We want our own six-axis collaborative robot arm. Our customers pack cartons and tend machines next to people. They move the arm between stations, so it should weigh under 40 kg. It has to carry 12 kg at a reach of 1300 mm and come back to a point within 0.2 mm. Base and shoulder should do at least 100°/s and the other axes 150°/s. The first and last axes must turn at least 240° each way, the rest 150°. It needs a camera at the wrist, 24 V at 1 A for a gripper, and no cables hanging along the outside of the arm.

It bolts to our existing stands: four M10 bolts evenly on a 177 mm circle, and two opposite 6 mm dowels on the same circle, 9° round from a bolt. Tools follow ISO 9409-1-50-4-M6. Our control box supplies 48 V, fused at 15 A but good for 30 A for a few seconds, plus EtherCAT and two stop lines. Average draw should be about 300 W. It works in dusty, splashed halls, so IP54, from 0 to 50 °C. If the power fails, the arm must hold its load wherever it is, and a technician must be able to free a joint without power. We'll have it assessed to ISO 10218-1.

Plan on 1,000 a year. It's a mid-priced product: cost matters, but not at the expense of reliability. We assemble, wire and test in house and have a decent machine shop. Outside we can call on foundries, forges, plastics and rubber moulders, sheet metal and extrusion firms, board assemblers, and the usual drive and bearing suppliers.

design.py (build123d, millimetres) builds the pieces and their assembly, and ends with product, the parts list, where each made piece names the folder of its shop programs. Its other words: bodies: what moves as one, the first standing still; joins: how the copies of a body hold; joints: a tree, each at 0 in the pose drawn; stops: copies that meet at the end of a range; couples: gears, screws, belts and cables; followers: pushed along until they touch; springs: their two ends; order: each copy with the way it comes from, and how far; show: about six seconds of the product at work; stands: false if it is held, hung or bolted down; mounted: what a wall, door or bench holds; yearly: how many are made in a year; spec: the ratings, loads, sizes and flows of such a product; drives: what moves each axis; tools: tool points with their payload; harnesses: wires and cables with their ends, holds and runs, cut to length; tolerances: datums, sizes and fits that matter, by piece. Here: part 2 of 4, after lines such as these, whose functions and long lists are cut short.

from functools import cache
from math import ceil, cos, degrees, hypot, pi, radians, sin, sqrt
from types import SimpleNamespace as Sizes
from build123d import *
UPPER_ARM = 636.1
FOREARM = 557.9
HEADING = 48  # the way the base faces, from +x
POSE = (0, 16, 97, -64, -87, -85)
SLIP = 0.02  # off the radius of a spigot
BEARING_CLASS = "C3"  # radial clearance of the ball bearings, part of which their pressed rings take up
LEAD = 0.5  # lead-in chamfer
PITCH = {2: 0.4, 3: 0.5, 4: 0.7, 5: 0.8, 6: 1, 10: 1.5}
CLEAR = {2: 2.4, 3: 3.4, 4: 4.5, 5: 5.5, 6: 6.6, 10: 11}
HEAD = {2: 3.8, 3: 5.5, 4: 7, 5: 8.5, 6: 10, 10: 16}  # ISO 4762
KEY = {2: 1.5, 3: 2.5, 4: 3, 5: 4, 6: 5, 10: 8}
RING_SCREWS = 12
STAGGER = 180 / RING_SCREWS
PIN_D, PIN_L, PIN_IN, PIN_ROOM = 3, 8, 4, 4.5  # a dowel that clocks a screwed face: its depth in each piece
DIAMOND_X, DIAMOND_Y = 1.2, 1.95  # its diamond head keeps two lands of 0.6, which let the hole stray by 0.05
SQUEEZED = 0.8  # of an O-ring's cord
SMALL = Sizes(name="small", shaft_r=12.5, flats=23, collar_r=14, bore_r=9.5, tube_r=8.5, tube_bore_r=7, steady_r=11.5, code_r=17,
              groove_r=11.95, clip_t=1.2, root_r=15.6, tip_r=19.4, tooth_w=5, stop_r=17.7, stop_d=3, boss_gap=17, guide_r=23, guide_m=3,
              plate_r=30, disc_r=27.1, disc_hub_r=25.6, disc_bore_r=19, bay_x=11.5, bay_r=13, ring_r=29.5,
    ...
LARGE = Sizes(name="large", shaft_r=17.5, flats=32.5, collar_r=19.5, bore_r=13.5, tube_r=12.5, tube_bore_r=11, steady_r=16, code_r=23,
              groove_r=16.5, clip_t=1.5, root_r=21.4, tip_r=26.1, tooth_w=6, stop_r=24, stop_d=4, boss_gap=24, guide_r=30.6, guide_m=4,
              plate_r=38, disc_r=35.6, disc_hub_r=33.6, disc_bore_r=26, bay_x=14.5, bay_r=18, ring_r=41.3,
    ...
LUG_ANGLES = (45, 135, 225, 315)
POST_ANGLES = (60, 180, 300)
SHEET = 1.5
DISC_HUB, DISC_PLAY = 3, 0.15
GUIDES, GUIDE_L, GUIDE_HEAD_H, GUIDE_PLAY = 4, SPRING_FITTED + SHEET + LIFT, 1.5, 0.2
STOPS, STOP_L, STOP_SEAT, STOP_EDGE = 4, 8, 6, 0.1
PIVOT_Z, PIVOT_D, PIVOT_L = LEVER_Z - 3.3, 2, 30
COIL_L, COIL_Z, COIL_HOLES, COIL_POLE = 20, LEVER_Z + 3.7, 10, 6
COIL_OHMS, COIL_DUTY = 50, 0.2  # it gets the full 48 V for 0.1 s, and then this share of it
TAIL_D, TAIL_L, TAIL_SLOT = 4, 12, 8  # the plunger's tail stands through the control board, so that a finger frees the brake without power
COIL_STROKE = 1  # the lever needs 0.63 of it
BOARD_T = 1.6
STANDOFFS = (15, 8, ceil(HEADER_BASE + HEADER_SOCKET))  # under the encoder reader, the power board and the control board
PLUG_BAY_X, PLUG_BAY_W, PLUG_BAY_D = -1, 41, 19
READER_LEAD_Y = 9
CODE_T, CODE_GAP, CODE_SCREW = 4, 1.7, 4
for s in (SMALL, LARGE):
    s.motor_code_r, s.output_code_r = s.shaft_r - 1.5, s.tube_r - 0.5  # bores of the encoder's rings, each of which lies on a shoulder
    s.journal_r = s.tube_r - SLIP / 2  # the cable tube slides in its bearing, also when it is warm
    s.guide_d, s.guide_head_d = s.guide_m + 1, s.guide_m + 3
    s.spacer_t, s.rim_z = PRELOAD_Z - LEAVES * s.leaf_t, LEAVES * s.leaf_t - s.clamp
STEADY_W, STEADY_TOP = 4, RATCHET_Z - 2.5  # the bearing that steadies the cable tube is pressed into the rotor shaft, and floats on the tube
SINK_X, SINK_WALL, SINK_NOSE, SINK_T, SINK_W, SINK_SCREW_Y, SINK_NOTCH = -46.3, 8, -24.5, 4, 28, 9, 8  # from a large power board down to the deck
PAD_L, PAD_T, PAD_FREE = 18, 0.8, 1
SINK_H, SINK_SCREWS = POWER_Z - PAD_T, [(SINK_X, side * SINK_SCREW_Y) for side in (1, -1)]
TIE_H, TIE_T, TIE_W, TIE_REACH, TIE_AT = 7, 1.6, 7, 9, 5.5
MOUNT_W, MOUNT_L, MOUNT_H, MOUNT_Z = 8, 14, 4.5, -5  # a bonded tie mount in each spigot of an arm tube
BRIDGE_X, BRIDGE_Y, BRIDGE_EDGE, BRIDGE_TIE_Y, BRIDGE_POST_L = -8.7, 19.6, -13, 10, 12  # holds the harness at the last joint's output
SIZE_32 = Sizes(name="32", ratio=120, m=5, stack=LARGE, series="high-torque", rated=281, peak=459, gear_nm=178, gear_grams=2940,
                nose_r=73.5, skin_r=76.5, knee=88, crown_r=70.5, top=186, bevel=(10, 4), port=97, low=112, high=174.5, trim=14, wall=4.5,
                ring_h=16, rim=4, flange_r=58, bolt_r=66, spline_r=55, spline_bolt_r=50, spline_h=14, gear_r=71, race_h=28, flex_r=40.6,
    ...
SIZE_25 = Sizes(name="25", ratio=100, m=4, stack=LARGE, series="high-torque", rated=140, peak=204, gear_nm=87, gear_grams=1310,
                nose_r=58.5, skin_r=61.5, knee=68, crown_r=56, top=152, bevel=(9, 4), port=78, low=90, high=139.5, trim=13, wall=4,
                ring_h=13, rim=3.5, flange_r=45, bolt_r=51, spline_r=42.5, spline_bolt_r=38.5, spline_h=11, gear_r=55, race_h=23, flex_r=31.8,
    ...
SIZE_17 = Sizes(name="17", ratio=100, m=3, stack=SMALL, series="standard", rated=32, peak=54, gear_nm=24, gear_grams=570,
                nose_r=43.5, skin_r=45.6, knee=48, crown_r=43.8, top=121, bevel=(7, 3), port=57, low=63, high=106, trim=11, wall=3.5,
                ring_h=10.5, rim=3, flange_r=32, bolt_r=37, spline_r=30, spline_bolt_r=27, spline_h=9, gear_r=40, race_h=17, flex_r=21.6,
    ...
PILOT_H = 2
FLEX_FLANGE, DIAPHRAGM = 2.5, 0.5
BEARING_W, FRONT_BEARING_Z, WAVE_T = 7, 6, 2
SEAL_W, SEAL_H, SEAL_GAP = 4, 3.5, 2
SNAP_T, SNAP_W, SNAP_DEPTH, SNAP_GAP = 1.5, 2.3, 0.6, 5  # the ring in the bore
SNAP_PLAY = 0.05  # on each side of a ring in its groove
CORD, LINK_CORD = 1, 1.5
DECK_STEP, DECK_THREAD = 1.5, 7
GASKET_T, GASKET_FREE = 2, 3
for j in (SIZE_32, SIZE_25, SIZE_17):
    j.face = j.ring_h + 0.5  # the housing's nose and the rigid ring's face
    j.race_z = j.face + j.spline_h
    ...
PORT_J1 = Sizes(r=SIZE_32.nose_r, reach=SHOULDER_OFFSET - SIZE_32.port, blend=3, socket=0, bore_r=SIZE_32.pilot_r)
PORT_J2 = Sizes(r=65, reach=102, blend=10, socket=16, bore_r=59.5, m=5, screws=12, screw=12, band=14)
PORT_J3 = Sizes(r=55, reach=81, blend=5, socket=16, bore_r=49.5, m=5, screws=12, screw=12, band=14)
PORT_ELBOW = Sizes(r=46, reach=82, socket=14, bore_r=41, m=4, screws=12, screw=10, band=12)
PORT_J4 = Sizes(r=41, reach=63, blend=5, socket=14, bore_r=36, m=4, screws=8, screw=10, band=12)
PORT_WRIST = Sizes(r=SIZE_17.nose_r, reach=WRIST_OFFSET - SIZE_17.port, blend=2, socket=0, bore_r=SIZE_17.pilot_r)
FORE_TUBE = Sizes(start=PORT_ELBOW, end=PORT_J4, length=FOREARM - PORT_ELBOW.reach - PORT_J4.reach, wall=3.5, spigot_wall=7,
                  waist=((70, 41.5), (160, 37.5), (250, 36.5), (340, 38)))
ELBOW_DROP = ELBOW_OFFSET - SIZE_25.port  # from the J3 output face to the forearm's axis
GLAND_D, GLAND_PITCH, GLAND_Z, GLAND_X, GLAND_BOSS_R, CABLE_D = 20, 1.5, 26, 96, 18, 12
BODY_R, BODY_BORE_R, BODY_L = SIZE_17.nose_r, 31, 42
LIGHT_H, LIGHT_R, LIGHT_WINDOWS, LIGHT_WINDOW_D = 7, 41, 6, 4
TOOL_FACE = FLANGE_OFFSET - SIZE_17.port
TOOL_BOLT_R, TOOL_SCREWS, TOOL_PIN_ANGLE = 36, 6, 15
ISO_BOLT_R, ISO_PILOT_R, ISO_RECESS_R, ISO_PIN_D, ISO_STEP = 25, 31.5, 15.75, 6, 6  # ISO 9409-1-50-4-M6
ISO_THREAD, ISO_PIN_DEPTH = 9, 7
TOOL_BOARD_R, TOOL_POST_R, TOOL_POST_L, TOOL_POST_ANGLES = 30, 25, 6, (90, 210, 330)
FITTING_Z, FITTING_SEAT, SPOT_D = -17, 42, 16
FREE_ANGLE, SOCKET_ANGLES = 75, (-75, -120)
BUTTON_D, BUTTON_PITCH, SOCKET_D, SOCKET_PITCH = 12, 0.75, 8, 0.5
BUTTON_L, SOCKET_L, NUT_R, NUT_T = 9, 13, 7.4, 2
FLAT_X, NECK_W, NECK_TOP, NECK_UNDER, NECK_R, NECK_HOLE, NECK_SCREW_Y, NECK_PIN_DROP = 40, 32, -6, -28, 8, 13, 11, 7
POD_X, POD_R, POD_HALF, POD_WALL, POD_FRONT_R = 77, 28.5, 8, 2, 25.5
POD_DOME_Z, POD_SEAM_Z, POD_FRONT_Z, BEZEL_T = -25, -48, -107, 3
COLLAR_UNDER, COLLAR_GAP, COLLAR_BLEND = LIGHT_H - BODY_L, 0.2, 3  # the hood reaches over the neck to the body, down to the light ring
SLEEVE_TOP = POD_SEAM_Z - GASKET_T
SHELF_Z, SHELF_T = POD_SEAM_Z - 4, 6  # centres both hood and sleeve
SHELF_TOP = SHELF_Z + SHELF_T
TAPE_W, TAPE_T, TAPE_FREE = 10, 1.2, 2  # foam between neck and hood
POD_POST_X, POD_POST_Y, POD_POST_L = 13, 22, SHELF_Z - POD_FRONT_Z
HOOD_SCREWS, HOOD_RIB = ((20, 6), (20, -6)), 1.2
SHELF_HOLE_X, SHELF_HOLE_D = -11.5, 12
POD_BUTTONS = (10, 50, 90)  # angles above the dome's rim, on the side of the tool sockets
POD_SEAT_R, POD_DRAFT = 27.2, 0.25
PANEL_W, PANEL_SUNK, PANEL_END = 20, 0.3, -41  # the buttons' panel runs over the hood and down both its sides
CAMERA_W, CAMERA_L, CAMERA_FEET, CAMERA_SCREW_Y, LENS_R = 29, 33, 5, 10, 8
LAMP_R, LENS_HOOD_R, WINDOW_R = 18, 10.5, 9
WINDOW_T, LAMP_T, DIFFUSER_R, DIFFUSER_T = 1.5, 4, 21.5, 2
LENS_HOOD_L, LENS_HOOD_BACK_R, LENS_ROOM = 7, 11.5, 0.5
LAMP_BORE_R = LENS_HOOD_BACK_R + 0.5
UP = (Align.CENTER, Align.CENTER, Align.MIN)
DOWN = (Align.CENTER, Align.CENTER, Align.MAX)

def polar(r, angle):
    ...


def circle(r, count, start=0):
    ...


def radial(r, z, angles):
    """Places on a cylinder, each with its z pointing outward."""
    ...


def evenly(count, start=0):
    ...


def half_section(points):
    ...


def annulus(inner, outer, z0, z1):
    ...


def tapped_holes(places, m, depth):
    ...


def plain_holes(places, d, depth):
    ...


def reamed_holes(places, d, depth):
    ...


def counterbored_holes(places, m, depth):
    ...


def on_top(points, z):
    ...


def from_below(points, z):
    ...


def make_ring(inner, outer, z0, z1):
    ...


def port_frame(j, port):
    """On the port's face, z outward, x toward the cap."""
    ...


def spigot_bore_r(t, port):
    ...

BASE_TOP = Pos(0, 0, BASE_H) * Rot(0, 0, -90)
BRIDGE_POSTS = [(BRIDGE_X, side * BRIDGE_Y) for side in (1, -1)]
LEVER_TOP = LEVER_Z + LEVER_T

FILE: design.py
# ---------------------------------------------------------------- boards
def board_outline(s):
    with BuildSketch() as sketch:
        Circle(s.board_r)
        Circle(s.tube_r + 0.5, mode=Mode.SUBTRACT)
        with Locations((s.notch_x + 10, 0)):
            RectangleRounded(20, 2 * s.window, 2, mode=Mode.SUBTRACT)  # way for the wires from the port
        with Locations(*[Rot(0, 0, a) * Pos(s.post_r + 3, 0) for a in POST_ANGLES]):
            SlotCenterToCenter(6, 7.6, mode=Mode.SUBTRACT)
        with Locations(*[polar(s.lug_r, a) for a in LUG_ANGLES]):
            Circle(1.6, mode=Mode.SUBTRACT)
    return sketch.sketch


def make_power_board(s):
    with BuildPart() as board:
        with BuildSketch():
            add(board_outline(s))
            with Locations((0, s.push_r + s.coil_axis - s.coil_h - 0.8)):  # the solenoid stands through the board
                RectangleRounded(s.coil_w + 3, 30, 1, align=(Align.CENTER, Align.MIN), mode=Mode.SUBTRACT)
        extrude(amount=BOARD_T)
    return board.part


def make_control_board(s):
    with BuildPart() as board:
        with BuildSketch():
            add(board_outline(s))
            with Locations((PLUG_BAY_X, -s.board_r)):
                RectangleRounded(PLUG_BAY_W, 2 * PLUG_BAY_D, 2, mode=Mode.SUBTRACT)  # bay over the power plugs
            with Locations((0, s.push_r + 10)):
                SlotCenterToCenter(20, TAIL_SLOT, rotation=90, mode=Mode.SUBTRACT)  # way for the solenoid's plunger and leads
        extrude(amount=BOARD_T)
    return board.part


def heat_bridge_profile():
    back, front = SINK_X - SINK_WALL / 2, SINK_X + SINK_WALL / 2
    return [(back, 0), (front, 0), (front, SINK_H - SINK_T, 3), (SINK_NOSE, SINK_H - SINK_T), (SINK_NOSE, SINK_H), (back, SINK_H)]


def make_heat_bridge():
    """Leads the 5 W of a large power board into the housing, at about 2.3 K a watt."""
    with BuildPart() as bridge:
        extrude(half_section(heat_bridge_profile()), amount=SINK_W / 2, both=True)
        counterbored_holes(on_top(SINK_SCREWS, SINK_H), 3, SINK_H)
        plain_holes([Pos(-LARGE.post_r, 0, SINK_H)], SINK_NOTCH, SINK_H)  # room for the elbow cap's post
    return bridge.part


BUS_PINS, PHASES, BRAKE_PINS = ["+48V", "GND", "PE"], ["U", "V", "W"], ["BRAKE_FEED", "BRAKE"]
LAN_LINES, STOP_LINES = ["TX_P", "TX_N", "RX_P", "RX_N"], ["STOP_A", "STOP_B"]
CAMERA_PINS = ["CAM_P", "CAM_N", "CAM_SCREEN"]
ENCODER_PINS = ["+3V3", "GND", "ENC_SCK", "ENC_SO", "ENC_CS1", "ENC_CS2"]


def bus_nets(s, side):
    """A wrist joint takes the bus in at its port, ahead of its fuse."""
    return ["FEED", *BUS_PINS[1:]] if s is SMALL and side == "port" else BUS_PINS


def data_nets(port):
    """EtherCAT comes in at port A and goes on from B, each pair with its screen; the stop lines pass through."""
    return [STOP_LINES[0], *[f"{port}_{line}" for pair in (LAN_LINES[:2], LAN_LINES[2:]) for line in (*pair, "SCREEN")], STOP_LINES[1]]


SENDER, RECEIVER, STOP_PINS = (2, 3, 4), (5, 6, 7), (1, 8)  # pins of a data plug


def plug_places(s):
    bay, row, rim, pitch = PLUG_BAY_D - s.board_r - 5.5, s.tube_r + 9, s.push_r - 0.3, 13.2
    return {"centre": (PLUG_BAY_X - pitch, bay), "port": (PLUG_BAY_X, bay), "motor": (PLUG_BAY_X + pitch, bay),
            "A": (s.inlet_x, row), "B": (-s.inlet_x, row), "encoder": (11, rim), "brake": (-9, rim)}


TOOL_PLUGS = {  # nets, place and turn
    "bus": (BUS_PINS, (0, -4.3), 270),
    "data": (data_nets("A"), (8, 6), 0),
    "camera": (CAMERA_PINS[::-1], (12, 13), 0),
    # A blank contact keeps the plug out of the data socket
    "pod": (["+5V", "LAMP", "BUTTON1", "GND", "BUTTON2", "GND", "BUTTON3", "GND", None], (20.5, 6), 90),
    "free": (["FREE", "GND"], (-20, 11), 0),
    "digital": (["PORT_24V", "DI0", "DI1", "DI2", "DO0", "DO1", "DO2", "GND", "GND", "PORT_24V"], (6.1, -15), 0),  # two contacts share 1.5 A
    "analogue": (["AUX_24V", "DI3", "DO3", "AI", "GND"], (-9, -15), 0),
    "link": (CAMERA_PINS, (3.3, 13), 0),
}
TOOL_POSTS = [polar(TOOL_POST_R, a) for a in TOOL_POST_ANGLES]


def make_tool_board():
    with BuildPart() as board:
        Cylinder(TOOL_BOARD_R, BOARD_T, align=UP)
        plain_holes(on_top(TOOL_POSTS, BOARD_T), 3.2, BOARD_T)
    return board.part


def make_tie_bar(s):
    """Bridges two board screws; the harness is tied to its tongue."""
    half = polar(s.lug_r, 45)[1]
    with BuildPart() as bar:
        with BuildSketch(Plane.XY.offset(TIE_H)):
            Rectangle(4, 2 * half)
            Rectangle(TIE_REACH, TIE_W, align=(Align.MAX, Align.CENTER))
            with Locations((-TIE_REACH, 0)):
                RectangleRounded(1.6, TIE_W + 3, 0.6)
        extrude(amount=-TIE_T)
        with Locations((0, half), (0, -half)):
            Cone(3.2, 3.4, TIE_H, align=UP)
            Cone(1.8, 1.7, TIE_H, align=UP, mode=Mode.SUBTRACT)
    return bar.part


def make_tie_bridge():
    """A floor under the last joint, on which the harness winds and unwinds its loop; it is tied through the two slots."""
    with BuildPart() as bridge:
        with BuildSketch() as sketch:
            Circle(BODY_BORE_R - 0.5)
            with Locations((BRIDGE_EDGE, 0)):
                Rectangle(BODY_BORE_R, 2 * BODY_BORE_R, align=(Align.MAX, Align.CENTER), mode=Mode.SUBTRACT)
            fillet(sketch.vertices().group_by(Axis.X)[0], 2.5)
            with Locations(*BRIDGE_POSTS):
                Circle(CLEAR[3] / 2, mode=Mode.SUBTRACT)
            with Locations(*[(BRIDGE_X, BRIDGE_TIE_Y + side * (TIE_W / 2 + 1)) for side in (1, -1)]):
                RectangleRounded(3.5, 2, 0.5, mode=Mode.SUBTRACT)
        extrude(amount=SHEET)
    return bridge.part


# ---------------------------------------------------------------- end module and camera pod
def end_body_profile():
    pilot, seal = SIZE_17.pilot_r, SQUEEZED * LINK_CORD
    return [(BODY_BORE_R, seal - BODY_L), (pilot, seal - BODY_L), (pilot, -BODY_L), (LIGHT_R, -BODY_L, LEAD), (LIGHT_R, LIGHT_H - BODY_L),
            (BODY_R, LIGHT_H - BODY_L), (BODY_R, 0, 0.3), (pilot, 0, LEAD), (pilot, -PILOT_H - seal), (BODY_BORE_R, -PILOT_H - seal)]


NECK_Z = (NECK_TOP + NECK_UNDER) / 2
NECK_FACE = Pos(FLAT_X, 0, NECK_Z) * Rot(0, 90, 0)
NECK_SCREWS = [NECK_FACE * Pos(0, side * NECK_SCREW_Y) for side in (1, -1)]
NECK_PINS = [screw * Pos(NECK_PIN_DROP, 0) for screw in NECK_SCREWS]
NECK_L, NECK_THREAD = POD_X - POD_R + TAPE_W - FLAT_X, 7
TOOL_BOLTS, TOOL_PIN = circle(TOOL_BOLT_R, TOOL_SCREWS, 30), [polar(TOOL_BOLT_R, TOOL_PIN_ANGLE)]
TOOL_THREAD = 8
LIGHT_Z = -BODY_L + LIGHT_H / 2 + 0.5


def make_end_body():
    with BuildPart() as body:
        revolve(half_section(end_body_profile()), Axis.Z)
        tapped_holes(on_top(circle(SIZE_17.bolt_r, RING_SCREWS, STAGGER), 0), SIZE_17.m, SIZE_17.thread)
        tapped_holes(from_below(TOOL_BOLTS, -BODY_L), 4, TOOL_THREAD)
        with Locations((FLAT_X + 5, 0, NECK_TOP + 0.2)):
            Box(10, 60, NECK_TOP - NECK_UNDER + 0.4, align=DOWN, mode=Mode.SUBTRACT)  # seat of the camera bracket
        tapped_holes(NECK_SCREWS, 4, NECK_THREAD)
        reamed_holes([Pos(SIZE_17.bolt_r, 0), *from_below(TOOL_PIN, -BODY_L), *NECK_PINS], PIN_D, PIN_IN)
        plain_holes([NECK_FACE], NECK_HOLE, 12)
        plain_holes(radial(FITTING_SEAT + 3, FITTING_Z, (FREE_ANGLE, *SOCKET_ANGLES)), SPOT_D, 3)
        plain_holes(radial(FITTING_SEAT, FITTING_Z, [FREE_ANGLE]), BUTTON_D, 14)  # M12 x 0.75
        plain_holes(radial(FITTING_SEAT, FITTING_Z, SOCKET_ANGLES), SOCKET_D, 14)  # M8 x 0.5
        plain_holes(radial(LIGHT_R, LIGHT_Z, evenly(LIGHT_WINDOWS)), LIGHT_WINDOW_D, 12)
    return body.part


def make_light_ring():
    with BuildPart() as ring:
        revolve(half_section([(LIGHT_R + 0.15, 0.2), (BODY_R - 0.3, 0.2), (BODY_R, LIGHT_H), (LIGHT_R + 0.25, LIGHT_H)]), Axis.Z)
    return ring.part


def tool_flange_profile():
    front, step, pilot = -TOOL_FACE, ISO_STEP - TOOL_FACE, BODY_BORE_R - SLIP
    return [(0, step), (ISO_RECESS_R, step), (ISO_RECESS_R, front, LEAD), (ISO_PILOT_R, front, LEAD), (ISO_PILOT_R, step), (BODY_R - 0.3, step, 2.5),
            (BODY_R - 0.3, -BODY_L),
            (pilot, -BODY_L), (pilot, 2.7 - BODY_L, 0.3), (pilot - 2, 2.7 - BODY_L), (pilot - 2, -BODY_L), (0, -BODY_L)]


ISO_BOLTS, ISO_PIN = circle(ISO_BOLT_R, 4, 45), [(ISO_BOLT_R, 0)]


def make_tool_flange():
    with BuildPart() as flange:
        revolve(half_section(tool_flange_profile()), Axis.Z)
        tapped_holes(from_below(ISO_BOLTS, -TOOL_FACE), 6, ISO_THREAD)
        reamed_holes(from_below(ISO_PIN, -TOOL_FACE), ISO_PIN_D, ISO_PIN_DEPTH)
        reamed_holes(on_top(TOOL_PIN, -BODY_L), PIN_D, PIN_ROOM)
        counterbored_holes(from_below(TOOL_BOLTS, ISO_STEP - TOOL_FACE), 4, 10)
        tapped_holes(on_top(TOOL_POSTS, -BODY_L), 3, DECK_THREAD)
    return flange.part


def pod_body(side):
    """A half section turned round each of the pod's two centres, and drawn straight between them."""
    with BuildPart() as body:
        for way in (1, -1):
            half = Rot(0, 0, 90 - 90 * way) * Pos(0, POD_HALF, 0) * side
            revolve(half, Axis((0, way * POD_HALF, 0), (0, 0, 1)), 180)
            extrude(half, amount=2 * POD_HALF, dir=(0, -way, 0))
    return body.part


def hood_section(inset=0.0):
    r = POD_R - inset
    with BuildSketch(Plane.XZ) as sketch:
        with BuildLine():
            dome = CenterArc((0, POD_DOME_Z), r, 4, 86)
            Polyline(dome @ 1, (0, POD_SEAM_Z), (r + POD_DRAFT, POD_SEAM_Z), dome @ 0)
        make_face()
    return sketch.sketch


def sleeve_section(inset=0.0):
    return half_section([(0, SLEEVE_TOP), (0, POD_FRONT_Z), (POD_FRONT_R - inset, POD_FRONT_Z), (POD_R + POD_DRAFT - inset, SLEEVE_TOP)])


def neck_outline(x, play=0.0, draft=0.0, under=POD_SEAM_Z):
    half, top = NECK_W / 2 + play, NECK_TOP + play
    with BuildSketch(Plane.YZ.offset(x)) as sketch:
        Polygon((-half - draft, under), (half + draft, under), (half - draft, top), (draft - half, top), align=None)
        fillet(sketch.vertices().group_by(Axis.Y)[-1], NECK_R + play)
    return sketch.sketch


def pod_buttons():
    return [Pos(0, -POD_HALF, POD_DOME_Z) * Rot(90 - up, 0, 0) * Pos(0, 0, POD_SEAT_R) for up in POD_BUTTONS]


def button_panel():
    """The skin that a round-ended strip takes off the hood."""
    with BuildPart() as panel:
        with BuildSketch(Plane.XZ):
            with Locations((0, PANEL_END + POD_R)):
                SlotOverall(2 * POD_R, PANEL_W, rotation=90)
        extrude(amount=POD_R + 2 * POD_HALF, both=True)
        add(pod_body(hood_section(PANEL_SUNK)), mode=Mode.SUBTRACT)
    return panel.part


def collar_relief():
    with BuildPart() as relief:
        with Locations(Pos(-POD_R, 0, COLLAR_UNDER) * Rot(0, -3, 0)):
            Box(POD_R, 2 * NECK_W, POD_R, align=(Align.MAX, Align.CENTER, Align.MAX))
    return relief.part


def hood_skin():
    pod = pod_body(hood_section())
    with BuildPart() as body:
        add(pod)
        extrude(neck_outline(0, TAPE_T + POD_WALL, POD_DRAFT), amount=BODY_BORE_R - POD_X)
        fillet([e for e in body.edges(Select.NEW) if e.center().Z > POD_SEAM_Z + 1 and pod.shell().distance_to(e @ 0.5) < 0.01], COLLAR_BLEND)
        with Locations((-POD_X, 0)):
            Cone(BODY_R + COLLAR_GAP, BODY_R + COLLAR_GAP + 2 * POD_DRAFT, -POD_SEAM_Z, align=DOWN, mode=Mode.SUBTRACT)
        add(collar_relief(), mode=Mode.SUBTRACT)
        add(button_panel(), mode=Mode.SUBTRACT)
    return body.part


def hood_moulding():
    with BuildPart() as room:
        add(pod_body(hood_section(POD_WALL)))
        with BuildSketch(*on_top(HOOD_SCREWS, SHELF_TOP)):
            Circle(2.7)
            Rectangle(10, HOOD_RIB, align=(Align.MIN, Align.CENTER))
        extrude(amount=-SHELF_TOP, taper=-0.6, mode=Mode.SUBTRACT)
    with BuildPart() as hood:
        add(hood_skin())
        add(room.part, mode=Mode.SUBTRACT)
        extrude(neck_outline(-10, TAPE_T, POD_DRAFT), amount=-POD_X, mode=Mode.SUBTRACT)
        plain_holes(from_below(HOOD_SCREWS, SHELF_TOP), 2.3, 8)
    return hood.part


def make_pod_hood():
    with BuildPart() as hood:
        add(hood_moulding())
        plain_holes([place * Pos(0, 0, 2) for place in pod_buttons()], SPOT_D, 2)
        plain_holes(pod_buttons(), BUTTON_D + 0.2, 5)
    return hood.part


def make_pod_sleeve():
    with BuildPart() as sleeve:
        add(pod_body(sleeve_section()))
        add(pod_body(sleeve_section(POD_WALL)), mode=Mode.SUBTRACT)
    return sleeve.part


POD_POSTS = [(a * POD_POST_X, b * POD_POST_Y) for a in (1, -1) for b in (1, -1)]


def make_pod_bezel():
    front, lip = POD_FRONT_Z - BEZEL_T, POD_FRONT_R - POD_WALL - 0.1
    with BuildPart() as bezel:
        add(pod_body(half_section([(0, front), (POD_FRONT_R - 0.15, front, 1), (POD_FRONT_R, POD_FRONT_Z), (lip, POD_FRONT_Z),
                                   (lip - 0.1, POD_FRONT_Z + 1.5),
                                   (lip - 1, POD_FRONT_Z + 1.5), (lip - 1.05, POD_FRONT_Z), (0, POD_FRONT_Z)])))
        revolve(half_section([(0, front), (LAMP_R + 2, front), (LAMP_R, POD_FRONT_Z), (0, POD_FRONT_Z)]), Axis.Z, mode=Mode.SUBTRACT)
        plain_holes(on_top(POD_POSTS, POD_FRONT_Z), CLEAR[3], BEZEL_T)
    return bezel.part


def make_lamp_diffuser():
    return make_ring(LENS_HOOD_R + 0.15, DIFFUSER_R, 0, DIFFUSER_T)


def lens_hood_profile():
    front, seat, bore = -WINDOW_T - 0.5, WINDOW_R + 0.1, LENS_R + LENS_ROOM
    return [(seat, front), (LENS_HOOD_R, front, 0.3), (LENS_HOOD_R, DIFFUSER_T), (LENS_HOOD_BACK_R, DIFFUSER_T), (LENS_HOOD_BACK_R, LENS_HOOD_L, 0.3),
            (bore, LENS_HOOD_L, 1), (bore, 0), (seat, 0)]


def make_lens_hood():
    with BuildPart() as hood:
        revolve(half_section(lens_hood_profile()), Axis.Z)
    return hood.part


SHELF_R = POD_R - POD_WALL - 0.1


def shelf_outline():
    with BuildSketch(Plane.XY.offset(SHELF_Z)) as sketch:
        SlotCenterToCenter(2 * POD_HALF, 2 * SHELF_R, rotation=90)
        with Locations((-POD_R, 0)):
            Rectangle(20, NECK_W, align=(Align.MIN, Align.CENTER))
        with Locations(*[(-POD_R, side * (NECK_W / 2 + 5.5)) for side in (1, -1)]):
            SlotCenterToCenter(8, 11, mode=Mode.SUBTRACT)  # relief for the cutter
    return sketch.sketch


def make_camera_bracket():
    with BuildPart() as bracket:
        extrude(shelf_outline(), amount=SHELF_T)
        with BuildSketch(Plane.XY.offset(SHELF_Z)):
            Circle(POD_X)
            SlotCenterToCenter(2 * POD_HALF, 2 * SHELF_R, rotation=90, mode=Mode.SUBTRACT)
        extrude(amount=POD_SEAM_Z - SHELF_Z, mode=Mode.SUBTRACT)  # the sleeve passes under the neck
        extrude(neck_outline(-POD_R), amount=TAPE_W)
        extrude(neck_outline(FLAT_X - POD_X, under=NECK_UNDER), amount=NECK_L)
        inner = Pos(NECK_L - POD_X, 0, 0)
        counterbored_holes([inner * place for place in NECK_SCREWS], 4, NECK_L)
        plain_holes([inner * NECK_FACE], NECK_HOLE, NECK_L)
        reamed_holes([Pos(-POD_X, 0) * place * Rot(180, 0, 0) for place in NECK_PINS], PIN_D, PIN_ROOM)
        plain_holes(on_top(POD_POSTS, SHELF_TOP), 3, SHELF_T)  # M3
        plain_holes(on_top([*HOOD_SCREWS, (0, CAMERA_SCREW_Y), (0, -CAMERA_SCREW_Y)], SHELF_TOP), CLEAR[3], SHELF_T)
        plain_holes(on_top([(SHELF_HOLE_X, 0)], SHELF_TOP), SHELF_HOLE_D, SHELF_T)
    return bracket.part


# ---------------------------------------------------------------- bought pieces
def hexagon(flats, z, height):
    with BuildPart() as prism:
        with BuildSketch(Plane.XY.offset(z)):
            RegularPolygon(flats / 2, 6, major_radius=False, rotation=30)
        extrude(amount=height)
    return prism.part


def shank(m, length):
    return [(0, -length), (m / 2, -length, 0.1 * m)]


@cache
def make_cap_screw(m, length):
    with BuildPart() as screw:
        revolve(half_section([*shank(m, length), (m / 2, 0), (HEAD[m] / 2, 0), (HEAD[m] / 2, m, 0.1 * m), (0, m)]), Axis.Z)
        add(hexagon(KEY[m], 0.45 * m, m), mode=Mode.SUBTRACT)
    return screw.part


@cache
def make_sunk_screw(m, length):
    with BuildPart() as screw:
        revolve(half_section([*shank(m, length), (m / 2, -0.62 * m), (1.12 * m, 0), (0, 0)]), Axis.Z)
        add(hexagon(KEY[m - 1], -0.4 * m, m), mode=Mode.SUBTRACT)
    return screw.part


@cache
def make_button_screw(d, length, head, high):
    with BuildPart() as screw:
        revolve(half_section([*shank(d, length), (d / 2, 0), (head / 2, 0), (head / 2, high - 1.3), (0.38 * head, high - 0.4), (0.22 * head, high),
                              (0, high)]), Axis.Z)
        add(hexagon(2, high - 1.1, 2), mode=Mode.SUBTRACT)
    return screw.part


def make_set_screw(m, length):
    with BuildPart() as screw:
        revolve(half_section([*shank(m, length), (m / 2, 0), (0, 0)]), Axis.Z)
        add(hexagon(0.45 * m, -0.75 * m, m), mode=Mode.SUBTRACT)
    return screw.part


def make_guide_pin(s):
    r, head, top = s.guide_d / 2, s.guide_head_d / 2, GUIDE_L + GUIDE_HEAD_H
    with BuildPart() as pin:
        revolve(half_section([*shank(s.guide_m, DISC_HUB), (s.guide_m / 2, 0), (r, 0), (r, GUIDE_L), (head, GUIDE_L), (head, top), (0, top)]), Axis.Z)
        add(hexagon(KEY[s.guide_m] - 0.5, GUIDE_L - 0.5, 3), mode=Mode.SUBTRACT)
    return pin.part


def make_stop_pin(s):
    """Its upper end is square, so that a tooth that only just catches it still strikes the flank."""
    with BuildPart() as pin:
        revolve(half_section([(0, 0), (s.stop_d / 2, 0, 0.3), (s.stop_d / 2, STOP_L, STOP_EDGE), (0, STOP_L)]), Axis.Z)
    return pin.part


def make_dowel(d, length):
    with BuildPart() as pin:
        revolve(half_section([(0, 0), (d / 2, 0, 0.1 * d), (d / 2, length, 0.1 * d), (0, length)]), Axis.Z)
    return pin.part


def make_diamond_pin():
    """Its head is relieved along x, toward the pilot or the round pin, so that it sets the angle only."""
    with BuildPart() as pin:
        add(make_dowel(PIN_D, PIN_L))
        with BuildSketch(Plane.XY.offset(PIN_IN)):
            Circle(PIN_D)
            Polygon((DIAMOND_X, 0), (0, DIAMOND_Y), (-DIAMOND_X, 0), (0, -DIAMOND_Y), mode=Mode.SUBTRACT)
        extrude(amount=PIN_L, mode=Mode.SUBTRACT)
        revolve(annulus((PIN_D - SLIP) / 2, PIN_D, PIN_IN, PIN_L), Axis.Z, mode=Mode.SUBTRACT)
    return pin.part


def make_drive_pin(j):
    with BuildPart() as pin:
        add(make_dowel(j.pin_d, j.pin_l))
        plain_holes([Pos(0, 0, j.pin_l)], j.pin_d / 2, j.pin_d)  # thread for the puller
    return pin.part


def stud(length):
    return 10 if length == STANDOFFS[0] else 6


def socket_depth(length):
    return min(length - 0.7, 7)


@cache
def make_standoff(length):
    with BuildPart() as post:
        add(hexagon(5.5, 0, length))
        Cylinder(1.5, stud(length), align=DOWN)
        plain_holes([Pos(0, 0, length)], 3, socket_depth(length))
    return post.part


def make_flexspline(j):
    """A thin tube and diaphragm that flex, in a rigid brim."""
    under = j.plate_z - FLEX_FLANGE
    with BuildPart() as hat:
        revolve(half_section([(j.flex_r - 1, j.face + 2), (j.flex_r, j.face + 2), (j.flex_r, j.race_z), (j.flex_r - 0.5, j.race_z + 1),
                              (j.flex_r - 0.5, under), (j.gear_r - SLIP, under), (j.gear_r - SLIP, j.plate_z), (j.brim_r, j.plate_z),
                              (j.brim_r, under + DIAPHRAGM), (j.flex_r - 1, under + DIAPHRAGM)]), Axis.Z)
        revolve(annulus(j.brim_seal_r - 0.7, j.brim_seal_r + 0.7, j.plate_z - SQUEEZED * CORD, j.plate_z), Axis.Z, mode=Mode.SUBTRACT)
        plain_holes(on_top(circle(j.bolt_r, RING_SCREWS), j.plate_z), CLEAR[j.m], FLEX_FLANGE)
    return hat.part


def raceway(j, side):
    """The vee that the crossed rollers run in."""
    r, z, half = j.spline_r + 0.5, j.race_z + (j.race_h - FLEX_FLANGE) / 2, j.m
    return [(r + 0.1 * side, z - half), (r + half * side, z), (r + 0.1 * side, z + half)]


def make_roller_outer_ring(j):
    top = j.plate_z - FLEX_FLANGE
    with BuildPart() as ring:
        revolve(half_section([(j.spline_r + 0.6, j.race_z), *raceway(j, 1), (j.spline_r + 0.6, top), (j.gear_r - SLIP, top),
                              (j.gear_r - SLIP, j.race_z, 0.3)]), Axis.Z)
        plain_holes(on_top(circle(j.bolt_r, RING_SCREWS), top), CLEAR[j.m], j.race_h)
    return ring.part


def make_roller_inner_ring(j):
    top = j.plate_z - FLEX_FLANGE - 1
    with BuildPart() as ring:
        revolve(half_section([(j.spline_r + 0.55, j.race_z), *[(r - 0.05, z) for r, z in raceway(j, 1)], (j.spline_r + 0.55, top),
                              (j.flex_r + 0.6, top), (j.flex_r + 0.6, j.race_z)]), Axis.Z)
    return ring.part


def make_circular_spline(j):
    with BuildPart() as ring:
        revolve(annulus(j.flex_r + 0.1, j.spline_r - SLIP, j.face, j.race_z), Axis.Z)
        revolve(annulus(j.spline_seal_r - 0.7, j.spline_seal_r + 0.7, j.face, j.face + SQUEEZED * CORD), Axis.Z, mode=Mode.SUBTRACT)
        plain_holes(from_below(circle(j.spline_bolt_r, RING_SCREWS, STAGGER), j.face), j.m, j.spline_h)
    return ring.part


def make_wave_generator(j):
    front, body, cam = FRONT_BEARING_Z + BEARING_W, j.shaft_r + 1.5, 0.76 * j.flex_r
    (groove_r, ring_t, _), rear = j.snap, j.rear_bearing_z + BEARING_W
    with BuildPart() as shaft:
        revolve(half_section([(j.shaft_bore_r, FRONT_BEARING_Z), (j.shaft_r, FRONT_BEARING_Z, LEAD), (j.shaft_r, front), (body, front),
                              (body, j.face + 3), (cam, j.face + 3), (cam, j.race_z),
                              (body, j.race_z), (body, j.rear_bearing_z), (j.shaft_r, j.rear_bearing_z), (j.shaft_r, j.shaft_end, LEAD),
                              (j.shaft_bore_r, j.shaft_end)]), Axis.Z)
        revolve(annulus(groove_r, body, rear - SNAP_PLAY, rear + ring_t + SNAP_PLAY), Axis.Z, mode=Mode.SUBTRACT)
    return shaft.part


def make_flexible_bearing(j):
    return make_ring(0.76 * j.flex_r, j.flex_r - 1.05, j.face + 3, j.race_z)


def bearing_ring(seat, race, width=BEARING_W):
    ball, edge = round(0.22 * width, 1), round(0.045 * width, 1)
    with BuildPart() as ring:
        revolve(half_section([(seat, 0, edge), (race, 0), (race, width / 2 - ball), (race + ball, width / 2), (race, width / 2 + ball), (race, width),
                              (seat, width, edge)]), Axis.Z)
    return ring.part


def make_steady_inner(s):
    return bearing_ring(s.tube_r, (s.tube_r + s.steady_r) / 2 - 0.02, STEADY_W)


def make_steady_outer(s):
    return bearing_ring(s.steady_r, (s.tube_r + s.steady_r) / 2 + 0.02, STEADY_W)


def make_bearing_inner(j):
    return bearing_ring(j.shaft_r, (j.shaft_r + j.bearing_r) / 2 - 0.02)


def make_bearing_outer(j):
    return bearing_ring(j.bearing_r, (j.shaft_r + j.bearing_r) / 2 + 0.02)


def snap_ring(inner, width, t):
    with BuildPart() as ring:
        revolve(annulus(inner, inner + width, 0, t), Axis.Z)
        Box(2 * inner, SNAP_GAP, t, align=(Align.MIN, Align.CENTER, Align.MIN), mode=Mode.SUBTRACT)
    return ring.part


def make_bore_snap_ring(j):
    return snap_ring(j.bearing_r + SNAP_DEPTH - SNAP_W, SNAP_W, SNAP_T)


def make_shaft_snap_ring(j):
    groove_r, t, width = j.snap
    return snap_ring(groove_r, width, t)


def make_wave_spring(j):
    return make_ring(j.bearing_r - 2.6, j.bearing_r - 0.2, 0, WAVE_T)  # drawn flat, at its working height


def make_lip_seal(j):
    r = j.shaft_r
    with BuildPart() as seal:
        revolve(half_section([(r + SEAL_H, 0), (r + SEAL_H, SEAL_W), (r + 0.6, SEAL_W), (r, 1), (r, 0.6), (r + 1, 0.4), (r + 1.4, 3), (r + 2.5, 3),
                              (r + 2.5, 0)]), Axis.Z)
    return seal.part


def make_o_ring(r):
    with BuildPart() as ring:
        Torus(r, CORD / 2)
    return ring.part


def make_link_o_ring(j):
    """Lies in a link's pilot bore, under the coupling ring."""
    with BuildPart() as ring:
        Torus(j.pilot_r - LINK_CORD / 2, LINK_CORD / 2)
    return ring.part


def make_pod_seal():
    with BuildPart() as strip:
        with BuildSketch(Plane.XY.offset((POD_SEAM_Z + SLEEVE_TOP) / 2)):
            SlotCenterToCenter(2 * POD_HALF, 2 * (SHELF_R + POD_WALL), rotation=90)
            SlotCenterToCenter(2 * POD_HALF, 2 * SHELF_R, rotation=90, mode=Mode.SUBTRACT)
        extrude(amount=GASKET_FREE / 2, both=True)
    return strip.part


def make_neck_seal():
    with BuildPart() as tape:
        extrude(neck_outline(-POD_R, TAPE_FREE), amount=TAPE_W)
        extrude(neck_outline(-POD_R), amount=TAPE_W, mode=Mode.SUBTRACT)
        extrude(shelf_outline(), amount=SHELF_T, mode=Mode.SUBTRACT)
    return tape.part


def make_stator(j):
    with BuildPart() as stack:
        revolve(annulus(j.gap_r, j.stator_r, j.stator_z, j.stator_top), Axis.Z)
        with Locations((0, 0, j.stator_z)), PolarLocations(j.gap_r, j.slots):
            Box(2.4, 1.2, j.stack_l, align=UP, mode=Mode.SUBTRACT)
    return stack.part


def make_windings(j):
    with BuildPart() as coils:
        for z in (j.stator_z - j.overhang, j.stator_top):
            revolve(annulus(j.gap_r + 1.3, j.stator_r - j.stator_rim, z, z + j.overhang), Axis.Z)
        with Locations((0, 0, j.stator_z - j.overhang), (0, 0, j.winding_top)), PolarLocations(j.gap_r + 8, j.slots):
            Box(20, 1, 1.4 * j.overhang, mode=Mode.SUBTRACT)
    return coils.part

def make_magnet_ring(j):
    with BuildPart() as rotor:
        revolve(annulus(j.magnet_r, j.gap_r - 0.6, j.stator_z - 2, j.stator_top + 2), Axis.Z)
        with Locations((0, 0, j.stator_z - 2)), PolarLocations(j.gap_r, j.poles):
            Box(5, 0.5, j.stack_l + 4, align=UP, mode=Mode.SUBTRACT)
    return rotor.part


def make_circlip(s):
    with BuildPart() as clip:
        with BuildSketch():
            Circle(s.groove_r + 2.8)
            with Locations((-2.8, s.groove_r + 2.2), (2.8, s.groove_r + 2.2)):
                Circle(2.2)
                Circle(1, mode=Mode.SUBTRACT)
            Circle(s.groove_r, mode=Mode.SUBTRACT)
            Rectangle(1.6, 30, align=(Align.CENTER, Align.MIN), mode=Mode.SUBTRACT)
        extrude(amount=s.clip_t)
    return clip.part


def coil_holes(s):
    return [Pos(s.coil_axis, 0, (COIL_L + way * COIL_HOLES) / 2) * Rot(0, 90, 0) for way in (-1, 1)]


def make_solenoid(s):
    with BuildPart() as frame:
        with Locations((s.coil_axis, 0, 0)):
            Box(s.coil_h, s.coil_w, COIL_L, align=(Align.MAX, Align.CENTER, Align.MIN))
        with Locations((s.coil_axis - 2, 0, 1.5)):
            Box(s.coil_h, s.coil_w, COIL_L - 3, align=(Align.MAX, Align.CENTER, Align.MIN), mode=Mode.SUBTRACT)
        Cylinder(s.coil_h - s.coil_axis - 0.2, COIL_L, align=UP)
        Hole(1.05)
        plain_holes([Pos(0, 0, COIL_L)], s.plunger_d + 0.1, COIL_L - COIL_POLE)
        plain_holes(coil_holes(s), 2, 2.6)
    return frame.part


def make_solenoid_rod(s):
    tip, top, r = LEVER_TOP - COIL_Z, COIL_L + TAIL_L, s.plunger_d / 2
    with BuildPart() as rod:
        revolve(half_section([(0, tip), (0.6, tip), (1.6, tip + 0.6), (1.6, -COIL_STROKE), (1, -COIL_STROKE), (1, COIL_POLE), (r, COIL_POLE),
                              (r, COIL_L), (TAIL_D / 2, COIL_L), (TAIL_D / 2, top, LEAD), (0, top)]), Axis.Z)
    return rod.part


def make_thermal_pad():
    with BuildPart() as pad:
        Box(PAD_L, SINK_W, PAD_FREE, align=(Align.MAX, Align.CENTER, Align.MIN))
    return pad.part


def make_encoder_reader(s):
    with BuildPart() as reader:
        with BuildSketch():
            Circle(s.code_r + 2)
            with Locations(*[Rot(0, 0, a) * Pos(s.lug_r / 2, 0) for a in LUG_ANGLES]):
                SlotCenterToCenter(s.lug_r, 6.5)
            Rectangle(s.notch_x - 3, 2 * READER_LEAD_Y + 10, align=(Align.MIN, Align.CENTER))
            Circle(s.tube_r + 1, mode=Mode.SUBTRACT)
            with Locations(*[polar(s.lug_r, a) for a in LUG_ANGLES]):
                Circle(1.6, mode=Mode.SUBTRACT)
        extrude(amount=BOARD_T)
        with Locations((s.code_r - 2.5, 0, BOARD_T / 2)):
            Box(5, 5, BOARD_T + 2)  # a sensor chip on each side
        with Locations((s.code_r + 3.5, 0, BOARD_T)):
            Box(4, 15, 4, align=UP)  # the Wiegand sensor, which counts the output's turns without power
    return reader.part


def code_ring(s, bore_r):
    with BuildPart() as ring:
        revolve(half_section([(bore_r, 0, 0.2), (s.code_r, 0), (s.code_r, CODE_T), (bore_r, CODE_T)]), Axis.Z)
        plain_holes(radial(s.code_r, CODE_T / 2, [180]), 2, s.code_r - bore_r + 1)  # M2
    return ring.part


def make_motor_code_ring(s):
    return code_ring(s, s.motor_code_r)


def make_output_code_ring(s):
    return code_ring(s, s.output_code_r)


def make_tie_mount():
    """Its back is round, to lie in a tube; x points to the wall."""
    r = spigot_bore_r(FORE_TUBE, FORE_TUBE.end)
    with BuildPart() as mount:
        Box(MOUNT_H, MOUNT_W, MOUNT_L, align=(Align.MAX, Align.CENTER, Align.CENTER))
        with Locations((-r, 0)):
            Cylinder(r, MOUNT_L, mode=Mode.INTERSECT)
        with Locations((-MOUNT_H / 2, 0)):
            Box(1.6, MOUNT_W, 4, mode=Mode.SUBTRACT)
    return mount.part


def make_gland():
    with BuildPart() as gland:
        revolve(half_section([(0, -9), (GLAND_D / 2, -9, 0.7), (GLAND_D / 2, 0), (10.6, 0), (10.6, 7.5), (12, 7.5), (12, 20), (10.5, 24.5), (7.5, 27),
                              (0, 27)]), Axis.Z)
        add(hexagon(25, 0, 6.5))
        add(hexagon(25, 7.5, 10))
        Hole(CABLE_D / 2)
    return gland.part


def make_button():
    with BuildPart() as button:
        revolve(half_section([(0, -BUTTON_L), (4, -BUTTON_L), (4, -7), (BUTTON_D / 2, -7, LEAD), (BUTTON_D / 2, 0), (7, 0), (7, 1.6, 0.8), (4.8, 1.6),
                              (4.8, 0.8), (4.5, 0.8), (4.5, 1.9, 0.3), (0, 1.9)]), Axis.Z)
    return button.part


def make_tool_socket():
    with BuildPart() as socket:
        Cylinder(SOCKET_D / 2, SOCKET_L, align=DOWN)
        add(hexagon(11, 0, 2))
        Cylinder(4, 6, align=UP)
        plain_holes([Pos(0, 0, 6)], 5.6, 5)
    return socket.part


def make_socket_cap():
    with BuildPart() as cap:
        add(hexagon(10.5, 2, 6.5))
        Cylinder(4, 6.5, align=UP, mode=Mode.SUBTRACT)
        with Locations((0, 0, 7.5)):
            Box(14, 1.2, 1, align=UP, mode=Mode.SUBTRACT)  # slot for a screwdriver
    return cap.part


def make_camera():
    """Hangs under the shelf; its lens ends behind the window."""
    with BuildPart() as camera:
        with Locations((0, 0, -CAMERA_FEET)):
            Box(CAMERA_W, CAMERA_W, CAMERA_L - CAMERA_FEET, align=DOWN)
        with Locations((0, CAMERA_SCREW_Y), (0, -CAMERA_SCREW_Y)):
            Cylinder(3.5, CAMERA_FEET, align=DOWN)
        revolve(half_section([(0, -CAMERA_L), (LENS_R + 4, -CAMERA_L), (LENS_R + 4, -CAMERA_L - 12), (LENS_R, -CAMERA_L - 12),
                              (LENS_R, 3 - POD_POST_L), (LENS_R - 1.5, 3 - POD_POST_L), (LENS_R - 3, 5 - POD_POST_L), (0, 5 - POD_POST_L)]), Axis.Z)
        plain_holes(on_top([(0, CAMERA_SCREW_Y), (0, -CAMERA_SCREW_Y)], 0), 3, 6)
    return camera.part


def turn(angle):
    return Rot(0, 0, angle)


def past_wrist(output):
    return output * port_frame(SIZE_17, PORT_WRIST).inverse()


BASE = turn(HEADING)
O1 = BASE * BASE_TOP
H1 = O1 * turn(POSE[0])
O2 = H1 * port_frame(SIZE_32, PORT_J1)
H2 = O2 * turn(-POSE[1])
H3 = H2 * Pos(UPPER_ARM, 0, SIZE_32.port - SIZE_25.port) * turn(180)
O3 = H3 * turn(180 - POSE[2])
H4 = O3 * Pos(FOREARM, 0, -ELBOW_DROP) * Rot(0, 180, 0) * Pos(0, 0, -SIZE_17.port)
O4 = H4 * turn(POSE[3])
H5 = past_wrist(O4)
O5 = H5 * turn(POSE[4])
H6 = past_wrist(O5)
O6 = H6 * turn(180 + POSE[5])
POD = O6 * Pos(POD_X, 0, 0)
HOUSINGS, OUTPUTS = (H1, H2, H3, H4, H5, H6), (O1, O2, O3, O4, O5, O6)
SENSE = (1, -1, -1, 1, 1, 1)
LINKS = ("base", "shoulder", "upper arm", "forearm", "wrist 1", "wrist 2", "end module")
HOUSING_LINKS, OUTPUT_LINKS = [LINKS[k] for k in (1, 2, 2, 3, 4, 5)], [LINKS[k] for k in (0, 1, 3, 4, 5, 6)]
HOUSING_NAMES = ("Base joint housing", "Shoulder housing", "Elbow housing", "Forearm wrist housing", "Wrist housing", "Wrist housing")

# ---------------------------------------------------------------- list of pieces
GREY, DARK = "#6e7073 paint", "#55575b plastic"
PIECES, PLACES, BODIES, JOINS = {}, {}, {link: [] for link in LINKS}, []


def made(name, material, finish, **more):
    PIECES[name] = {"folder": name.lower().replace(" ", "_"), "material": material, "finish": finish, **more}


def bought(name, sold_as, material=None, finish=None, grams=None, **more):
    PIECES[name] = {"bought": sold_as, **{k: v for k, v in (("material", material), ("finish", finish), ("grams", grams)) if v}, **more}


def thread(male, d, pitch, place, z0, z1):
    return {"male": male, "d": d, "pitch": pitch, "from": point(place, 0, 0, z0), "to": point(place, 0, 0, z1)}


def point(frame, x=0, y=0, z=0):
    return [round(v, 4) for v in (frame * Pos(x, y, z)).position]


def way(frame, x=0, y=0, z=0):
    return [round(v, 7) for v in ((frame * Pos(x, y, z)).position - frame.position).normalized()]


HERE = Pos(0, 0, 0)
for name in (*dict.fromkeys(HOUSING_NAMES), "Upper arm tube", "Forearm tube"):
    made(name, "aluminium A356", GREY)
for name in ("Base", "Elbow bend"):
    made(name, "aluminium A356", "#aeb2b7 paint")
made("Base cover", "aluminium 5052-H32", "aluminium")
TUBE_BANDS = {"Shoulder band": PORT_J2, "Upper elbow band": PORT_J3, "Lower elbow band": PORT_ELBOW, "Wrist band": PORT_J4}
for name in TUBE_BANDS:
    made(name, "rubber NBR", "#5c5e61 plastic")
for j in (SIZE_32, SIZE_25, SIZE_17):
    n, bore, outside = j.name, round(2 * j.shaft_r), round(2 * j.bearing_r)
    made(f"Cap {n}", "PC-ABS", DARK)
    made(f"Trim ring {n}", "PC-ABS", "#d2d4d6 plastic")
    made(f"Cap gasket {n}", "foam", "#6e7073 plastic")  # closed-cell EPDM, with adhesive on one side
    made(f"Resilient plate {n}", "spring steel", "blackened steel", flexible=True)
    made(f"Seam band {n}", "rubber NBR", "#45474a plastic")
    made(f"Coupling ring {n}", "aluminium 7075-T6", "aluminium")
    made(f"Output flange {n}", "aluminium 7075-T6", "aluminium")
    made(f"Bearing plate {n}", "aluminium 6061-T6", "aluminium")
    made(f"Cable tube {n}", "aluminium 6061-T6", "aluminium")
    made(f"Rotor shaft {n}", "steel C45", "blackened steel")
    gear = f"strain wave reducer, {j.series} hollow hat unit size {n} with crossed roller bearing, {j.ratio} to 1, {j.gear_nm} N m"
    bought(f"Flexspline {n}", gear, "alloy steel", "bright steel", round(0.06 * j.gear_grams))
    bought(f"Crossed roller outer ring {n}", gear, "bearing steel", "grey steel", round(0.33 * j.gear_grams))
    bought(f"Crossed roller inner ring {n}", gear, "bearing steel", "bright steel", round(0.27 * j.gear_grams))
    bought(f"Circular spline {n}", gear, "ductile iron", "grey steel", round(0.13 * j.gear_grams),
           threads=[thread(False, j.m, PITCH[j.m], Pos(x, y), j.face, j.race_z) for x, y in circle(j.spline_bolt_r, RING_SCREWS, STAGGER)])
    bought(f"Wave generator {n}", gear, "alloy steel", "bright steel", round(0.17 * j.gear_grams))
    bought(f"Flexible bearing {n}", gear, "bearing steel", "grey steel", round(0.04 * j.gear_grams))
    motor = f"frameless torque motor {2 * j.stator_r:g} x {j.stack_l}, bore {2 * j.magnet_r:g}, {j.motor_nm} N m, wound for {j.rpm} rpm at 48 V"
    bought(f"Stator {n}", motor, "laminated silicon steel", "steel", j.motor_grams[0])
    bought(f"Stator windings {n}", motor, "copper, potted", "copper", j.motor_grams[1])
    bought(f"Rotor {n}", motor, "steel ring with neodymium magnets", "nickel", j.motor_grams[2])
    for ring in ("inner", "outer"):
        bought(f"Input bearing {ring} ring {n}", f"thin section bearing {bore} x {outside} x {BEARING_W}, radial, sealed, clearance {BEARING_CLASS}",
               "bearing steel", "bright steel", round(0.44 * bore))
    bought(f"Wave spring {n}", f"wave spring for a {outside} bearing, {j.wave_n} N at its working height of {WAVE_T}", "spring steel",
           "blackened steel", 2, flexible=True)
    bought(f"Bore snap ring {n}", f"flat wire circlip without lugs SB {outside} x {SNAP_T}, for a bore", "spring steel", "blackened steel",
           round(0.08 * outside, 1), flexible=True)
    bought(f"Shaft snap ring {n}", f"flat wire circlip without lugs SW {bore} x {j.snap[1]}, for a shaft", "spring steel", "blackened steel",
           round(0.024 * bore * j.snap[1] * j.snap[2], 1), flexible=True)
    bought(f"Lip seal {n}", f"rotary shaft seal {bore} x {bore + 2 * SEAL_H:g} x {SEAL_W}, nbr", "rubber NBR", "black rubber", 3)
    bought(f"Gear O-ring {n}", f"ORING {2 * j.spline_seal_r - CORD:g}x{CORD}")
    bought(f"Brim O-ring {n}", f"ORING {2 * j.brim_seal_r - CORD:g}x{CORD}")
    bought(f"Link O-ring {n}", f"ORING {2 * (j.pilot_r - LINK_CORD):g}x{LINK_CORD}")
    bought(f"Joint screw M{j.m}, thread lock", f"ISO4762 M{j.m}x{j.screw}")
    bought(f"Gear screw M{j.m}, thread lock", f"ISO4762 M{j.m}x{j.gear_screw}")
    bought(f"Drive pin {n}", f"hardened pull-out dowel pin {j.pin_d} m6 x {j.pin_l}, DIN 7979 D", "hardened steel", "bright steel",
           round(0.023 * j.pin_d ** 3, 1))
for s in (LARGE, SMALL):
    n = s.name
    made(f"Spacer ring {n}", "steel DC01", "blackened steel")
    made(f"Brake disc {n}", "alloy steel 42CrMo4", "blackened steel")
    made(f"Preload ring {n}", "structural steel S355", "blackened steel")
    made(f"Ring plate {n}", "aluminium 7075-T6", "aluminium")
    made(f"Brake lever {n}", "steel DC01", "zinc steel")
    made(f"Ratchet {n}", "steel C45", "blackened steel")
    made(f"Brake spring {n}", "stainless steel 304", "stainless steel")
    made(f"Power board {n}", "FR4", "green plastic")
    made(f"Control board {n}", "FR4", "black plastic")
    made(f"Tie bar {n}", "PA6", "white plastic")
    encoder = (f"dual magnetic ring encoder {2 * s.code_r}, absolute, 17 bit at the motor and 19 bit at the output, with a Wiegand turn counter, "
               "set-screw hubs, SPI, 3.3 V")
    bought(f"Encoder reader {n}", encoder, "FR4", "green plastic", round(s.code_r / 2))
    for ring, bore_r in (("Motor", s.motor_code_r), ("Output", s.output_code_r)):
        bought(f"{ring} encoder ring {n}", encoder, "stainless steel 430", "black plastic", round(0.023 * CODE_T * (s.code_r ** 2 - bore_r ** 2)),
               threads=[thread(False, 2, PITCH[2], *radial(0, CODE_T / 2, [180]), s.code_r, bore_r)])
    for ring in ("inner", "outer"):
        bought(f"Tube bearing {ring} ring {n}",
               f"thin section bearing {2 * s.tube_r:g} x {2 * s.steady_r:g} x {STEADY_W}, radial, shielded, clearance {BEARING_CLASS}",
               "bearing steel", "bright steel", round(0.26 * s.tube_r, 1))
    bought(f"Stop pin {n}", f"hardened dowel pin {s.stop_d} m6 x {STOP_L}, steel, one end ground square", "hardened steel", "bright steel",
           round(0.049 * s.stop_d ** 2, 1))
    bought(f"Circlip {n}", f"shaft circlip DIN 471 {2 * s.shaft_r:g} x {s.clip_t}", "spring steel", "blackened steel", 3, flexible=True)
    # With weight and friction against it, the large lever asks 9.4 N of the rod at the start and 12.5 N when it is home; the small one 4.7 and 5.7 N.
    coil = (f"open-frame push solenoid {COIL_L} x {s.coil_w} x {s.coil_h}, 48 V, pulsed down to 1.8 W to hold {s.hold_n} N; {COIL_OHMS} ohms, "
            f"class F, pulls in with {s.pull_n} N at 0.65 mm with its coil at 120 C and the supply 10 % low")
    bought(f"Brake solenoid {n}", coil, "zinc steel", "zinc steel", s.coil_grams[0],
           threads=[thread(False, 2, PITCH[2], at, 0, -2.6) for at in coil_holes(s)])
    bought(f"Solenoid rod {n}", coil, "nickel-plated steel", "steel", s.coil_grams[1])
    bought(f"Guide pin {n}", f"low-head shoulder screw {s.guide_d} x {GUIDE_L:g}, M{s.guide_m} x {DISC_HUB}, 12.9, with thread lock", "alloy steel",
           "blackened steel", round(0.06 * s.guide_d ** 2, 1), threads=[thread(True, s.guide_m, PITCH[s.guide_m], HERE, 0, -DISC_HUB)])
bought("Solenoid screw, thread lock", "ISO4762 M2x4")
bought("Solenoid washer", "DIN137 M2")
bought("Encoder screw, thread lock", f"ISO4026 M2x{CODE_SCREW}")
bought("Clocking pin", f"locating pin with a diamond head, shank {PIN_D} m6, head {PIN_D} e8, {PIN_L} long", "hardened steel", "bright steel", 0.4)
bought("Bracket pin", f"ISO2338 {PIN_D}x{PIN_L}")
made("Heat bridge", "aluminium 6063-T6", "aluminium")
bought("Thermal pad", f"insulating thermal pad {PAD_L} x {SINK_W} x {PAD_FREE}, 3 W/mK, adhesive on one side", "silicone", "grey plastic", 1.4)
bought("Heat bridge screw, thread lock", "ISO4762 M3x30")
bought("Earth screw", "ISO4762 M4x8")
bought("Earth washer", "DIN137 M4")
bought("Lever pivot", f"ISO2338 {PIVOT_D}x{PIVOT_L}")
STANDOFF_LENGTHS = (*STANDOFFS, TOOL_POST_L, BRIDGE_POST_L, SIZE_17.post_l, SIZE_25.post_l, SIZE_32.post_l)
for length in STANDOFF_LENGTHS:
    bought(f"Standoff {length}", f"male-female hexagon standoff M3 x {length} + {stud(length)}, 5.5 across flats, brass, with a nylon patch",
           "brass", "brass", round(0.21 * length, 1),
           threads=[thread(True, 3, PITCH[3], HERE, 0, -stud(length)), thread(False, 3, PITCH[3], HERE, length, length - socket_depth(length))])
bought("Board screw, thread lock", "ISO4762 M3x14")
bought("Cover screw", "ISO7380 M3x8")
bought("Upper arm screw, thread lock", f"ISO10642 M{PORT_J2.m}x{PORT_J2.screw}")
bought("Forearm screw, thread lock", f"ISO10642 M{PORT_J4.m}x{PORT_J4.screw}")
bought("Flange screw, thread lock", "ISO4762 M4x10")
bought("Bracket screw, thread lock", "ISO4762 M4x20")
bought("Camera screw, thread lock", "ISO7380 M3x10")
bought("Tool board screw, thread lock", "ISO7380 M3x6")
bought("Hood screw", "TAPPING 2.9x13")
bought("Cable gland", "black dome gland M20 x 1.5 for a 12 mm cable, without locknut, IP68", "pa6", "black plastic", 13,
       threads=[thread(True, GLAND_D, GLAND_PITCH, HERE, 0, -9)])
bought("Tie mount", f"cable tie mount {MOUNT_L} x {MOUNT_W} for bonding in tubes", "pa6", "white plastic", 0.5)
made("End module body", "aluminium 6061-T6", "aluminium")
made("Tool flange", "aluminium 7075-T6", "aluminium")
made("Light ring", "PC", "#4a6cff plastic")
made("Tool board", "FR4", "green plastic")
made("Tie bridge", "aluminium 5052-H32", "aluminium")
made("Camera bracket", "aluminium 6061-T6", "aluminium")
for name in ("Pod hood", "Pod sleeve", "Pod bezel"):
    made(name, "PC-ABS", "#d2d4d6 plastic")
bought("Push button", "short panel push button 12 mm, momentary, flush, IP65, with leads", "stainless steel", "stainless steel", 5,
       threads=[thread(True, BUTTON_D, BUTTON_PITCH, HERE, 0, -7)])
bought("Button nut", "knurled ring nut M12 x 0.75", "brass", "nickel", 1, threads=[thread(False, BUTTON_D, BUTTON_PITCH, HERE, 0, -NUT_T)])
SOCKETS = {"Digital socket": 8, "Analogue socket": 5}
for name, pins in SOCKETS.items():
    bought(name, f"circular connector M8, {pins} pins, panel, front mount, 30 V, 1.5 A, with leads", "brass", "nickel", 6,
           threads=[thread(True, SOCKET_D, SOCKET_PITCH, HERE, 0, -SOCKET_L), thread(True, 8, 1, HERE, 2, 6)])
bought("Socket cap", "sealing cap M8 x 1", "pa6", "black plastic", 0.5, threads=[thread(False, 8, 1, HERE, 2, 6.5)])
bought("Camera", "colour camera module, 5 megapixels, autofocus, single-pair Ethernet 100BASE-T1 with power on its pair, 12 V 1.5 W", "aluminium",
       "black plastic", 65, threads=[thread(False, 3, PITCH[3], Pos(0, side * CAMERA_SCREW_Y), 0, -6) for side in (1, -1)])
bought("Pod seal", f"closed-cell EPDM foam strip {POD_WALL} x {GASKET_FREE}, cut to length and joined", "foam", "#d2d4d6 plastic", 0.3)
bought("Neck seal", f"self-adhesive closed-cell EPDM foam tape {TAPE_W} x {TAPE_FREE}, cut to length", "foam", "#d2d4d6 plastic", 0.2)
bought("Camera window", f"glass disc {2 * WINDOW_R} x {WINDOW_T}", "glass", "clear", 1)
bought("Ring lamp", f"white LED ring lamp {2 * LAMP_R} mm, bore {2 * LAMP_BORE_R:g}, 5 V 0.5 W", "PC", "white plastic", 3.5)
made("Lamp diffuser", "acrylic", "white plastic")
made("Lens hood", "aluminium 6061-T6", "black paint")

# ---------------------------------------------------------------- places and order of assembly
JOINT_LIST, STOP_LIST, COUPLES, DRIVES, FOLLOWERS, SPRINGS = [], [], [], [], [], []


def place(name, body, *places):
    """Sets copies of a piece on a body, and gives their names."""
    known = PLACES.setdefault(name, [])
    names = [f"{name}-{len(known) + k + 1}" for k in range(len(places))]
    known += places
    BODIES.setdefault(body, []).extend(names)
    return names


def join(firsts, second, how):
    JOINS.extend([first, second[0], how] for first in firsts)


def put(copies, frame=None, travel=0, axis=(0, 0, 1)):
    """A step: the copies come in along an axis of the frame, from behind it if the travel is negative."""
    if frame is None:
        return {"put": copies}
    return {"put": copies, "from": way(frame, *[v * travel for v in axis]), "travel": abs(travel)}


def group(name, steps, frame, travel, axis=(0, 0, 1)):
    return [{"group": name, "steps": steps}, put([f"@{name}"], frame, travel, axis)]


def one_by_one(name, body, places, travel):
    return [put(place(name, body, at), at, travel) for at in places]


def within(frame, places):
    return [frame * at for at in places]
